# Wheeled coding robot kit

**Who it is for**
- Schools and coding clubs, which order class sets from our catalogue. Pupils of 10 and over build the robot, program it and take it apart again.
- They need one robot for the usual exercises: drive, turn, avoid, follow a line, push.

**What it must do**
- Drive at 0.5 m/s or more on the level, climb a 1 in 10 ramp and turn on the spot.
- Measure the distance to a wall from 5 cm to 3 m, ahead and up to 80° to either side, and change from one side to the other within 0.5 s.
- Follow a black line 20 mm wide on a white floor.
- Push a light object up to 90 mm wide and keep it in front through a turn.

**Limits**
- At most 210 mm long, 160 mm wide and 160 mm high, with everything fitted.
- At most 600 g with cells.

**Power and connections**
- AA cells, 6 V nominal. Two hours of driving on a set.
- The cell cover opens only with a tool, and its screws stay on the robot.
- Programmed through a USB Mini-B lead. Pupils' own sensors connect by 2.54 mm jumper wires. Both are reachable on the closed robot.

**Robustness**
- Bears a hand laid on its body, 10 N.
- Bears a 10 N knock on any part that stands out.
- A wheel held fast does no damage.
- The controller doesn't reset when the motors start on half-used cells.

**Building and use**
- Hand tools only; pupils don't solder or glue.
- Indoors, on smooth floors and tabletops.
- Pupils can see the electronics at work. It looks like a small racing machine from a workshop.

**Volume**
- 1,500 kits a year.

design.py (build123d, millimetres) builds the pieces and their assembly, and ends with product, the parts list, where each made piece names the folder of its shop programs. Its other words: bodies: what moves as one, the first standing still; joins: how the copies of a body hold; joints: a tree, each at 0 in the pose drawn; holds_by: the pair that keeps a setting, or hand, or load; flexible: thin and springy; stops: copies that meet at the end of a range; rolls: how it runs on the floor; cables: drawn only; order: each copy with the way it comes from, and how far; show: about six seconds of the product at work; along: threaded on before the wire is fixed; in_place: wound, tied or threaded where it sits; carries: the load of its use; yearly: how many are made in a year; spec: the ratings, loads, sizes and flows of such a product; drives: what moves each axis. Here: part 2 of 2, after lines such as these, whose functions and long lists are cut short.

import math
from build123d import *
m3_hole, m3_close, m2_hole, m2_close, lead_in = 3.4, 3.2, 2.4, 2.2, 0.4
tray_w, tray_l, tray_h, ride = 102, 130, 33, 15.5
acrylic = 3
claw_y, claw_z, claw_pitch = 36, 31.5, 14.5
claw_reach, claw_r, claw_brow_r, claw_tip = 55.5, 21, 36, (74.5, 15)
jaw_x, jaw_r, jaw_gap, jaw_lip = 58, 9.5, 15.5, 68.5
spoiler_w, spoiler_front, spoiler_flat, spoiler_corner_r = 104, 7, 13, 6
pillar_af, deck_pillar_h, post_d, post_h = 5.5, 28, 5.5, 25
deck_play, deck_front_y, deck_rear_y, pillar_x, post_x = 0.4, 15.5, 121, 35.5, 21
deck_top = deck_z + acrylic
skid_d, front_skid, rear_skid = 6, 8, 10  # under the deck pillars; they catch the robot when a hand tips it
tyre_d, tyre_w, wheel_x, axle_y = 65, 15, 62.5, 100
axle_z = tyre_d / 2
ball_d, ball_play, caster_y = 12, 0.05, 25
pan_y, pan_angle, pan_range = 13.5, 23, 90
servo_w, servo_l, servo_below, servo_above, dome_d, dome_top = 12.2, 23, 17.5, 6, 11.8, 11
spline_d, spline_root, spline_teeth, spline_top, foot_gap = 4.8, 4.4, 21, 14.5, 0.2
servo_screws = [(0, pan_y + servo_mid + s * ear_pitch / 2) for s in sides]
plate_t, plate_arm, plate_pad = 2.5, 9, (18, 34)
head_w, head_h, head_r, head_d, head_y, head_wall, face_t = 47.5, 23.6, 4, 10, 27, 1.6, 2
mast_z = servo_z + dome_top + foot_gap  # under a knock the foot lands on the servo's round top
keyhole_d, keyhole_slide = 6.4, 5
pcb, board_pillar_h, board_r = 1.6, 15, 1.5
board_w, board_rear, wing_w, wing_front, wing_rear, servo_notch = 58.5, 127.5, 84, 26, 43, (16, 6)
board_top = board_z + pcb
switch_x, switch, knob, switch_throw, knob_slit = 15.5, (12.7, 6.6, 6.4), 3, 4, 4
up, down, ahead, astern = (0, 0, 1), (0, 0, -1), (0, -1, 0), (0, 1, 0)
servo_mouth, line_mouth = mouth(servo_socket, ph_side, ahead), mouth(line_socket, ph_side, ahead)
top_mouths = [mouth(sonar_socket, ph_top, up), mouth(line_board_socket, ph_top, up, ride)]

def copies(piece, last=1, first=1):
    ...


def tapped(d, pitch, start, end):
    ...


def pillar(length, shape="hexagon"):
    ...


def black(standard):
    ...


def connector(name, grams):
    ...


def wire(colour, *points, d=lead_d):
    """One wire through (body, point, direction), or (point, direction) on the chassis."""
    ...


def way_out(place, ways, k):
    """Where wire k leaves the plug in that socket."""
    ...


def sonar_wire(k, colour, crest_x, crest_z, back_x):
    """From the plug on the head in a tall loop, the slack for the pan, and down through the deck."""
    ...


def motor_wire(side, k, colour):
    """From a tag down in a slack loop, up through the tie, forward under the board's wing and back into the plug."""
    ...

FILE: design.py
def servo_wire(k, colour):
    """The spare length lies in a loop behind the window and goes round the left front pillar."""
    step = 1.15 * (k - 1)
    end = way_out(servo_mouth, 3, k)
    return wire(colour, ((-1.3 * step, pan_y - servo_w / 2, 27), (-1, -1, 0)), ((-7, 4.4 + step, 27), (-1, 0, 0)), ((-11.5, 4.4 + step, 31.5), up), ((-7, 4.4 + step, 36), (1, 0, 0)),
                ((6, 4.4 + step, 30), (1, 0.1, -0.4)), ((20, 9, 28 + step), (1, 0.1, 0)), ((34, 9, 26 + step), (1, 0.1, -0.1)), ((42, 16, 24.5 + step), (0, 1, -0.1)),
                ((34, 22, 23.5 + step), (-1, 0, 0)), ((24, 19.5, 24 + step), (-1, -0.2, 0.2)), ((end.X, end.Y - 5, 31), up), (end, astern), d=1.1)


def line_wire(k, colour):
    """An 80 mm lead, plugged into the floor sensor board first; its spare length goes round the right front pillar."""
    step = 1.1 * (k - 1.5)
    start, end = way_out(top_mouths[1], 4, k), way_out(line_mouth, 4, k)
    return wire(colour, (start, up), ((-19, 10.5, 30 + step), (-1, -0.1, 0)), ((-34, 9, 27 + step), (-1, 0.1, -0.2)), ((-42, 16, 24.5 + step), (0, 1, -0.2)),
                ((-34, 22.5 - 0.7 * step, 23.5 + 0.7 * step), (1, 0, 0)), ((-25, 19.5 - step, 24 - 0.4 * step), (1, -0.2, 0.2)), ((end.X, end.Y - 5, 31), up), (end, astern), d=1)


gearmotor = "TT gear motor 48:1, 3 to 6 V, 200 rpm, 1.2 A stalled, single shaft"
servo_unit = "micro servo 9 g, SG90 size, for 3 to 6 V, 0.15 N m at 4.8 V"
sonar_unit = "ultrasonic sensor module 40 x 18, 40 kHz, 5 V 15 mA"
holder_unit = "battery holder 2 x AA with solder pins"
caster_unit = "ball caster, 12 mm steel ball in a slotted cage, 14 high"
switch_unit = "slide switch SS12D11, angled, 3 A 30 V"
frosted = "#d9dadd plastic"
sonar_parts = ["Sonar-1", *copies("Sonar can", 2), *copies("Sonar mesh", 2)]
main_sockets = [*copies("Motor socket", 2), "Servo socket-1", "Line socket-1", "Sensor socket-1", "Expansion socket-1", "USB socket-1"]
plugged = [("Motor plug-1", "Motor socket-1"), ("Motor plug-2", "Motor socket-2"), ("Servo plug-1", "Servo socket-1"), ("Sensor plug-1", "Sensor socket-1"),
           ("Sensor plug-2", "Sensor socket-2"), ("Sensor plug-3", "Line socket-1"), ("Sonar plug-1", "Sonar-1")]
plug_path = [[0, -5.2, 0], [0, 0, 20]]


def holder_parts(k):
    return [f"Cell holder-{k}", f"Holder link-{k}", *(copy for part in ("spring", "stud", "pin") for copy in copies(f"Holder {part}", 2 * k, 2 * k - 1))]


def put(names, way=up, travel=40):
    return {"put": [names] if isinstance(names, str) else names, "from": list(way), "travel": travel}


def side_steps(k, s):
    """Claw and gearmotor of one side."""
    out, inward, pair = (s, 0, 0), (-s, 0, 0), (2 * k, 2 * k - 1)
    return [put(f"Claw-{k}", out, 10), put(copies("Claw screw", *pair), out, 15), put(copies("Claw nut", *pair), inward, 8),
            {"put": [f"Gearbox-{k}", f"Output shaft-{k}", f"Motor-{k}", f"Motor end cap-{k}", f"Motor strap-{k}"], "path": [[-s * 12, 0, 0], [0, 0, 40]]},
            put(copies("Motor screw", *pair), out, 30), put(copies("Motor nut", *pair), inward, 8)]


def wheel_steps(k, s):
    return [{"group": f"wheel {k}", "steps": [{"put": [f"Hub-{k}"]}, put(f"Tyre-{k}", (s, 0, 0), 25)]}, put(f"@wheel {k}", (s, 0, 0), 20)]


product = {
    "name": "Two-wheel coding robot with a panning sonar head",
    "yearly": 1500,
    "pieces": {
        "Tray": {"folder": "tray", "material": "aluminium 5052-H32", "finish": "#222a9c anodised aluminium"},
        "Hatch": {"folder": "hatch", "material": "aluminium 5052-H32", "finish": "#222a9c anodised aluminium"},
        "Servo plate": {"folder": "servo_plate", "material": "aluminium 5052-H32", "finish": "aluminium",
                        "threads": [tapped(2, 0.4, (x, y, plate_t), (x, y, 0)) for x, y in servo_screws]},
        "Deck": {"folder": "deck", "material": "acrylic", "finish": "#c4c5c2 plastic"},
        "Window": {"folder": "window", "material": "acrylic", "finish": "clear"},
        "Claw": {"folder": "claw", "material": "acrylic", "finish": frosted},
        "Spoiler": {"folder": "spoiler", "material": "acrylic", "finish": frosted},
        "Hub": {"folder": "hub", "material": "ABS", "finish": "white plastic"},
        "Tyre": {"folder": "tyre", "material": "rubber NR", "finish": "black rubber"},
        "Head": {"folder": "head", "material": "ABS", "finish": "black plastic"},
        "Face plate": {"folder": "face_plate", "material": "ABS", "finish": "black plastic"},
        "Main board": {"folder": "main_board", "material": "FR4", "finish": "green plastic"},
        "Line board": {"folder": "line_board", "material": "FR4", "finish": "#55554f plastic"},
        "Gearbox": {"bought": gearmotor, "material": "ABS", "finish": "#f2cf1d plastic", "grams": 11.2},
        "Output shaft": {"bought": gearmotor, "material": "acetal (POM)", "finish": "white plastic", "grams": 2},
        "Motor": {"bought": gearmotor, "material": "steel DC01", "finish": "zinc steel", "grams": 15},
        "Motor end cap": {"bought": gearmotor, "material": "PA6", "finish": "black plastic", "grams": 2},
        "Motor strap": {"bought": gearmotor, "material": "PVC", "finish": "clear", "grams": 0.3},
        "Servo": {"bought": servo_unit, "material": "PC", "finish": "#2a3fa8 plastic", "grams": 8.5},
        "Servo output": {"bought": servo_unit, "material": "acetal (POM)", "finish": "white plastic", "grams": 0.5,
                         "threads": [tapped(2, 0.4, (0, 0, spline_top), (0, 0, spline_top - 5))]},
        "Sonar": {"bought": sonar_unit, "material": "FR4", "finish": "#0d5a32 plastic", "grams": 2.8},
        "Sonar can": {"bought": sonar_unit, "material": "aluminium 1050-H14", "finish": "aluminium", "grams": 2},
        "Sonar mesh": {"bought": sonar_unit, "material": "PA6", "finish": "#2b2a26 plastic", "grams": 0.1},
        "Sonar plug": {"bought": "crimp plug, 4 ways at 2.54", "material": "PA6", "finish": "black plastic", "grams": 0.6},
        "Cell holder": {"bought": holder_unit, "material": "ABS", "finish": "black plastic", "grams": 7},
        "Holder spring": {"bought": holder_unit, "material": "spring steel", "finish": "nickel", "grams": 0.3},
        "Holder stud": {"bought": holder_unit, "material": "brass C260", "finish": "nickel", "grams": 0.2},
        "Holder pin": {"bought": holder_unit, "material": "brass C260", "finish": "nickel"},
        "Holder link": {"bought": holder_unit, "material": "brass C260", "finish": "nickel", "grams": 0.3},
        "Cell": {"bought": "CELL AA", "grams": 23},
        "Caster cage": {"bought": caster_unit, "material": "acetal (POM)", "finish": "#d8d6d0 plastic", "grams": 2.6},
        "Ball": {"bought": caster_unit, "material": "bearing steel 100Cr6", "finish": "chrome", "grams": 7},
        "Line sensor": {"bought": "reflective infrared sensor QRD1114 on a spacer", "material": "PA6", "finish": "black plastic", "grams": 0.4},
        "Motor socket": connector("JST PH socket S2B, 2 A", 0.2),
        "Motor plug": connector("JST PH plug PHR-2, 2 A", 0.1),
        "Servo socket": connector("JST PH socket S3B, 2 A", 0.25),
        "Servo plug": connector("JST PH plug PHR-3, 2 A", 0.15),
        "Line socket": connector("JST PH socket S4B, 2 A", 0.3),
        "Sensor socket": connector("JST PH socket B4B, 2 A", 0.3),
        "Sensor plug": connector("JST PH plug PHR-4, 2 A", 0.2),
        "Expansion socket": {"bought": "raised header socket, 10 ways at 2.54", "material": "PBT-GF30", "finish": "black plastic", "grams": 1.2},
        "USB socket": {"bought": "USB Mini-B socket", "material": "brass C260", "finish": "nickel", "grams": 0.8},
        "Power switch": {"bought": switch_unit, "material": "steel DC01", "finish": "nickel", "grams": 1.3},
        "Switch knob": {"bought": switch_unit, "material": "PA6", "finish": "black plastic", "grams": 0.2},
        "Deck pillar": pillar(deck_pillar_h),
        "Board pillar": pillar(board_pillar_h),
        "Spoiler post": pillar(post_h, "round"),
        "Front skid": {"bought": f"nylon spacer {skid_d} x {m3_close} x {front_skid}", "material": "PA6", "finish": "black plastic"},
        "Rear skid": {"bought": f"nylon spacer {skid_d} x {m3_close} x {rear_skid}", "material": "PA6", "finish": "black plastic"},
        "Clinch nut": {"bought": "CLINCH M3"},
        "Cable tie": {"bought": "cable tie 2.5 x 100", "material": "PA6", "finish": "black plastic", "flexible": True},
        **{f"{use} screw": black("ISO7380 M3x8") for use in ("Pillar", "Board")},
        **{f"{use} screw": black("ISO7380 M3x10") for use in ("Window", "Claw", "Deck", "Post", "Spoiler")},
        **{f"{use} screw": black("ISO7380 M3x12") for use in ("Caster", "Hanger")},
        **{f"{use} nut": black("ISO10511 M3") for use in ("Window", "Claw", "Motor", "Caster", "Hanger")},
        **{f"{use} screw": black("ISO7380 M3x25") for use in ("Motor", "Skid")},
        "Hatch screw": black("ISO7380 M3x6"),  # its last millimetre of thread is crushed once it is in its nut, and keeps it there
        "Servo screw": black("ISO7045 M2x4"),  # with a nylon locking patch
        "Holder screw": black("ISO7045 M2x5"),  # with a nylon locking patch
        "Spline screw": black("ISO7045 M2x6"),
        "Holder nut": black("ISO4032 M2"),
        "Face screw": black("TAPPING 2.9x9.5"),
    },
    "bodies": {
        "chassis": ["Tray-1"],
        "left wheel": ["Output shaft-1", "Hub-1", "Tyre-1"],
        "right wheel": ["Output shaft-2", "Hub-2", "Tyre-2"],
        "head": ["Servo output-1", "Head-1", "Face plate-1", *sonar_parts, "Sonar plug-1", "Spline screw-1", *copies("Face screw", 2)],
        "ball": ["Ball-1"],
        "knob": ["Switch knob-1"],
    },
    "joins": [
        *[[f"Hub-{k}", f"Output shaft-{k}", "press"] for k in (1, 2)],
        *[[f"Tyre-{k}", f"Hub-{k}", "press"] for k in (1, 2)],
        *[[nut, "Tray-1", "press"] for nut in copies("Clinch nut", 4)],
        *[[part, "Main board-1", "solder"] for part in (*main_sockets, "Power switch-1", *copies("Holder pin", 4))],
        *[[part, "Line board-1", "solder"] for part in (*copies("Line sensor", 2), "Sensor socket-2")],
        *[[f"Cable tie-{k}", f"Board pillar-{k}", "tie"] for k in (1, 2)],
        *[[plug, socket, "press"] for plug, socket in plugged],
        *[[f"Cell-{k}", f"Cell holder-{(k + 1) // 2}", "snap"] for k in (1, 2, 3, 4)],
        *[[f"Holder {part}-{k}", f"Cell holder-{(k + 1) // 2}", "press"] for part in ("spring", "stud") for k in (1, 2, 3, 4)],
    ],
    "joints": [
        {"name": "left wheel", "type": "hinge", "on": "chassis", "moves": "left wheel", "at": [wheel_x, axle_y, axle_z], "axis": [1, 0, 0]},
        {"name": "right wheel", "type": "hinge", "on": "chassis", "moves": "right wheel", "at": [-wheel_x, axle_y, axle_z], "axis": [1, 0, 0]},
        {"name": "pan", "type": "hinge", "on": "chassis", "moves": "head", "at": [0, pan_y, mast_z], "axis": [0, 0, 1], "range": [-pan_range - pan_angle, pan_range - pan_angle]},
        {"name": "caster", "type": "ball", "on": "chassis", "moves": "ball", "at": [0, caster_y, ball_d / 2], "axis": [1, 0, 0]},
        {"name": "power", "type": "slide", "on": "chassis", "moves": "knob", "at": [switch_x, board_rear, board_top + switch[2] / 2], "axis": [-1, 0, 0],
         "range": [0, switch_throw], "holds_by": ["Switch knob-1", "Power switch-1"]},
    ],
    "stops": [{"joint": "power", "at": end, "between": ["Switch knob-1", "Power switch-1"]} for end in (0, switch_throw)],
    # Peak is the stall torque at 6 V; a third of it is taken as the lasting torque. Speeds are without load.
    "drives": [
        {"joint": "left wheel", "by": ["Gearbox-1", "Output shaft-1"], "rated": 0.026, "peak": 0.078, "speed": 1200},
        {"joint": "right wheel", "by": ["Gearbox-2", "Output shaft-2"], "rated": 0.026, "peak": 0.078, "speed": 1200},
        {"joint": "pan", "by": ["Servo-1", "Servo output-1"], "rated": 0.05, "peak": 0.15, "speed": 600},
    ],
    "rolls": {"along": [0, -1, 0], "wheels": [["left wheel", "Tyre-1"], ["right wheel", "Tyre-2"], ["caster.turn", "Ball-1"]]},
    # Supply
    #   VM, 6 V, 0.5 A driving and about 2.2 A from fresh cells with all drives stalled: four AA cells in holders BT1 and BT2, soldered to the main board
    #     > 2 A resettable fuse F1 at the plus pin > power switch SW1, the stop > reverse guard Q1. ADC3 reads half of VM, for a warning of flat cells.
    #   +5V, 0.1 A of the 0.3 A that it may give: regulator U2 behind the step-up converter U5, which keeps 6 V from 2 V of VM up; or USB through D1.
    #     With all three drives starting on half-used cells (5 V behind 1.2 ohm) VM falls to 3 V and +5V holds. USB alone drives no motor.
    # Loads
    #   Left and right gearmotor, 0.15 A running and 1.2 A stalled: bridges B and A of the DRV8833 U4 (1.5 A, 2 A peak, limited to 1.3 A by its shunts)
    #     > resettable fuses F2, F3 (hold 0.5 A, the lasting current; open at a stall) > J2, J3 > motor leads. ADC7 and ADC6 read the shunts.
    #   Pan servo on VM, 0.65 A stalled: resettable fuse F4 (holds 0.25 A, opens at 0.5 A) and pulses from PB1 of the ATmega328P U1 > J4 > servo lead.
    #   Line sensors on +5V, 40 mA: ADC0 and ADC1 > J5 > line lead.
    #   Sonar on +5V, 15 mA: trigger PB2, echo PB4 > J6 > sonar lead.
    "cables": [
        sonar_wire(0, "#15171c", 2, 134, 1), sonar_wire(1, "#1c2070", 3.2, 134.5, 2.6), sonar_wire(2, "#e0604a", 4.5, 136, 4.2), sonar_wire(3, "#b0202c", 6, 136, 9),
        *[motor_wire(side, k, colour) for side in (0, 1) for k, colour in enumerate(("red", "black"))],
        *[servo_wire(k, colour) for k, colour in enumerate(("#e8741e", "#c8281e", "#5a3218"))],
        *[line_wire(k, colour) for k, colour in enumerate(("black", "#1c2070", "#3a3a3a", "#b0202c"))],
    ],
    "order": [
        {"put": ["Tray-1"]},
        put(copies("Clinch nut", 4)), put(copies("Hatch screw", 4), down, 12),
        put("Window-1", ahead, 10), put(copies("Window screw", 4), ahead, 15), put(copies("Window nut", 4), astern, 8),
        *side_steps(1, 1), *side_steps(2, -1),
        {"group": "line board", "steps": [{"put": ["Line board-1"]}, put(copies("Line sensor", 2), down, 10), put("Sensor socket-2", up, 10)]},
        put("@line board", down, 15), put(["Caster cage-1", "Ball-1"], down, 15), put(copies("Caster screw", 2), down, 20), put(copies("Caster nut", 2)),
        put(copies("Deck pillar", 4) + copies("Board pillar", 4)), put(copies("Front skid", 2) + copies("Rear skid", 2), down, 10),
        put(copies("Skid screw", 4), down, 30), put(copies("Pillar screw", 4), down, 15),
        {"put": copies("Cable tie", 2), "in_place": "tied"}, put("Sensor plug-2", up, 35),
        {"group": "main board", "steps": [
            {"put": ["Main board-1"]}, put(main_sockets, up, 10), put(["Power switch-1", "Switch knob-1"], up, 10),
            *[put(holder_parts(k), down, 10) for k in (1, 2)], put(copies("Holder screw", 4), down, 20), put(copies("Holder nut", 4), up, 10)]},
        put("@main board"), put(copies("Board screw", 4), up, 25),
        {"put": [*copies("Motor plug", 2), "Sensor plug-3"], "path": plug_path}, put("Sensor plug-1", up, 20),
        {"group": "deck", "steps": [
            {"put": ["Servo plate-1"]}, put(["Servo-1", "Servo output-1"], down, 20), put(copies("Servo screw", 2), down, 25),
            put("Deck-1", up, 20), put(copies("Hanger screw", 2), up, 20), put(copies("Hanger nut", 2), down, 8),
            put(copies("Spoiler post", 2), up, 10), put(copies("Post screw", 2), down, 15)]},
        {"put": ["Servo plug-1"], "path": plug_path},  # on the servo's own lead, with the deck lying beside the tray
        put("@deck"), put(copies("Deck screw", 4), up, 15),
        put("Head-1", up, 10), put("Spline screw-1", up, 45),
        put(sonar_parts, Vector(ahead).rotate(Axis.Z, pan_angle), 20), put("Face plate-1", Vector(ahead).rotate(Axis.Z, pan_angle), 20),
        put(copies("Face screw", 2), Vector(ahead).rotate(Axis.Z, pan_angle), 15), put("Sonar plug-1", up, 12),
        put("Spoiler-1", up, 10), put(copies("Spoiler screw", 2), up, 15),
        *wheel_steps(1, 1), *wheel_steps(2, -1),
        put(copies("Cell", 4), down, 20), {"put": ["Hatch-1"], "path": [[0, -keyhole_slide, 0], [0, 0, -10]]},  # over the heads of its screws
    ],
    "show": [
        {"move": {"power": switch_throw}, "seconds": 0.3},
        {"move": {"roll": 180, "pan": -pan_angle}, "seconds": 1.4},
        {"move": {"pan": 80 - pan_angle}, "seconds": 0.8},
        {"move": {"pan": -80 - pan_angle}, "seconds": 1.2},
        {"move": {"pan": -pan_angle}, "seconds": 0.6},
        {"move": {"roll": 0}, "seconds": 1.4},
        {"move": {"pan": 0}, "seconds": 0.5},
    ],
    "carries": [{"on": ["Deck-1"], "newtons": 10}],
    "spec": {"grams": 510, "volts": 6, "loads": [
        {"joint": "left wheel", "newton_metres": 0.078}, {"joint": "right wheel", "newton_metres": 0.078}, {"joint": "pan", "newton_metres": 0.15},
        {"on": "Claw-1", "newtons": 10, "way": [1, 0, 0], "at": [tray_w / 2 + acrylic / 2, claw_y - jaw_lip, claw_z + claw_tip[1]]},
        {"on": "Spoiler-1", "newtons": 10, "way": list(down), "at": [spoiler_w / 2 - spoiler_corner_r, deck_rear_y, deck_top + post_h + acrylic]},
        {"on": "Head-1", "newtons": 10, "way": list(astern), "at": [0, pan_y, mast_z + head_y]},
    ]},
}
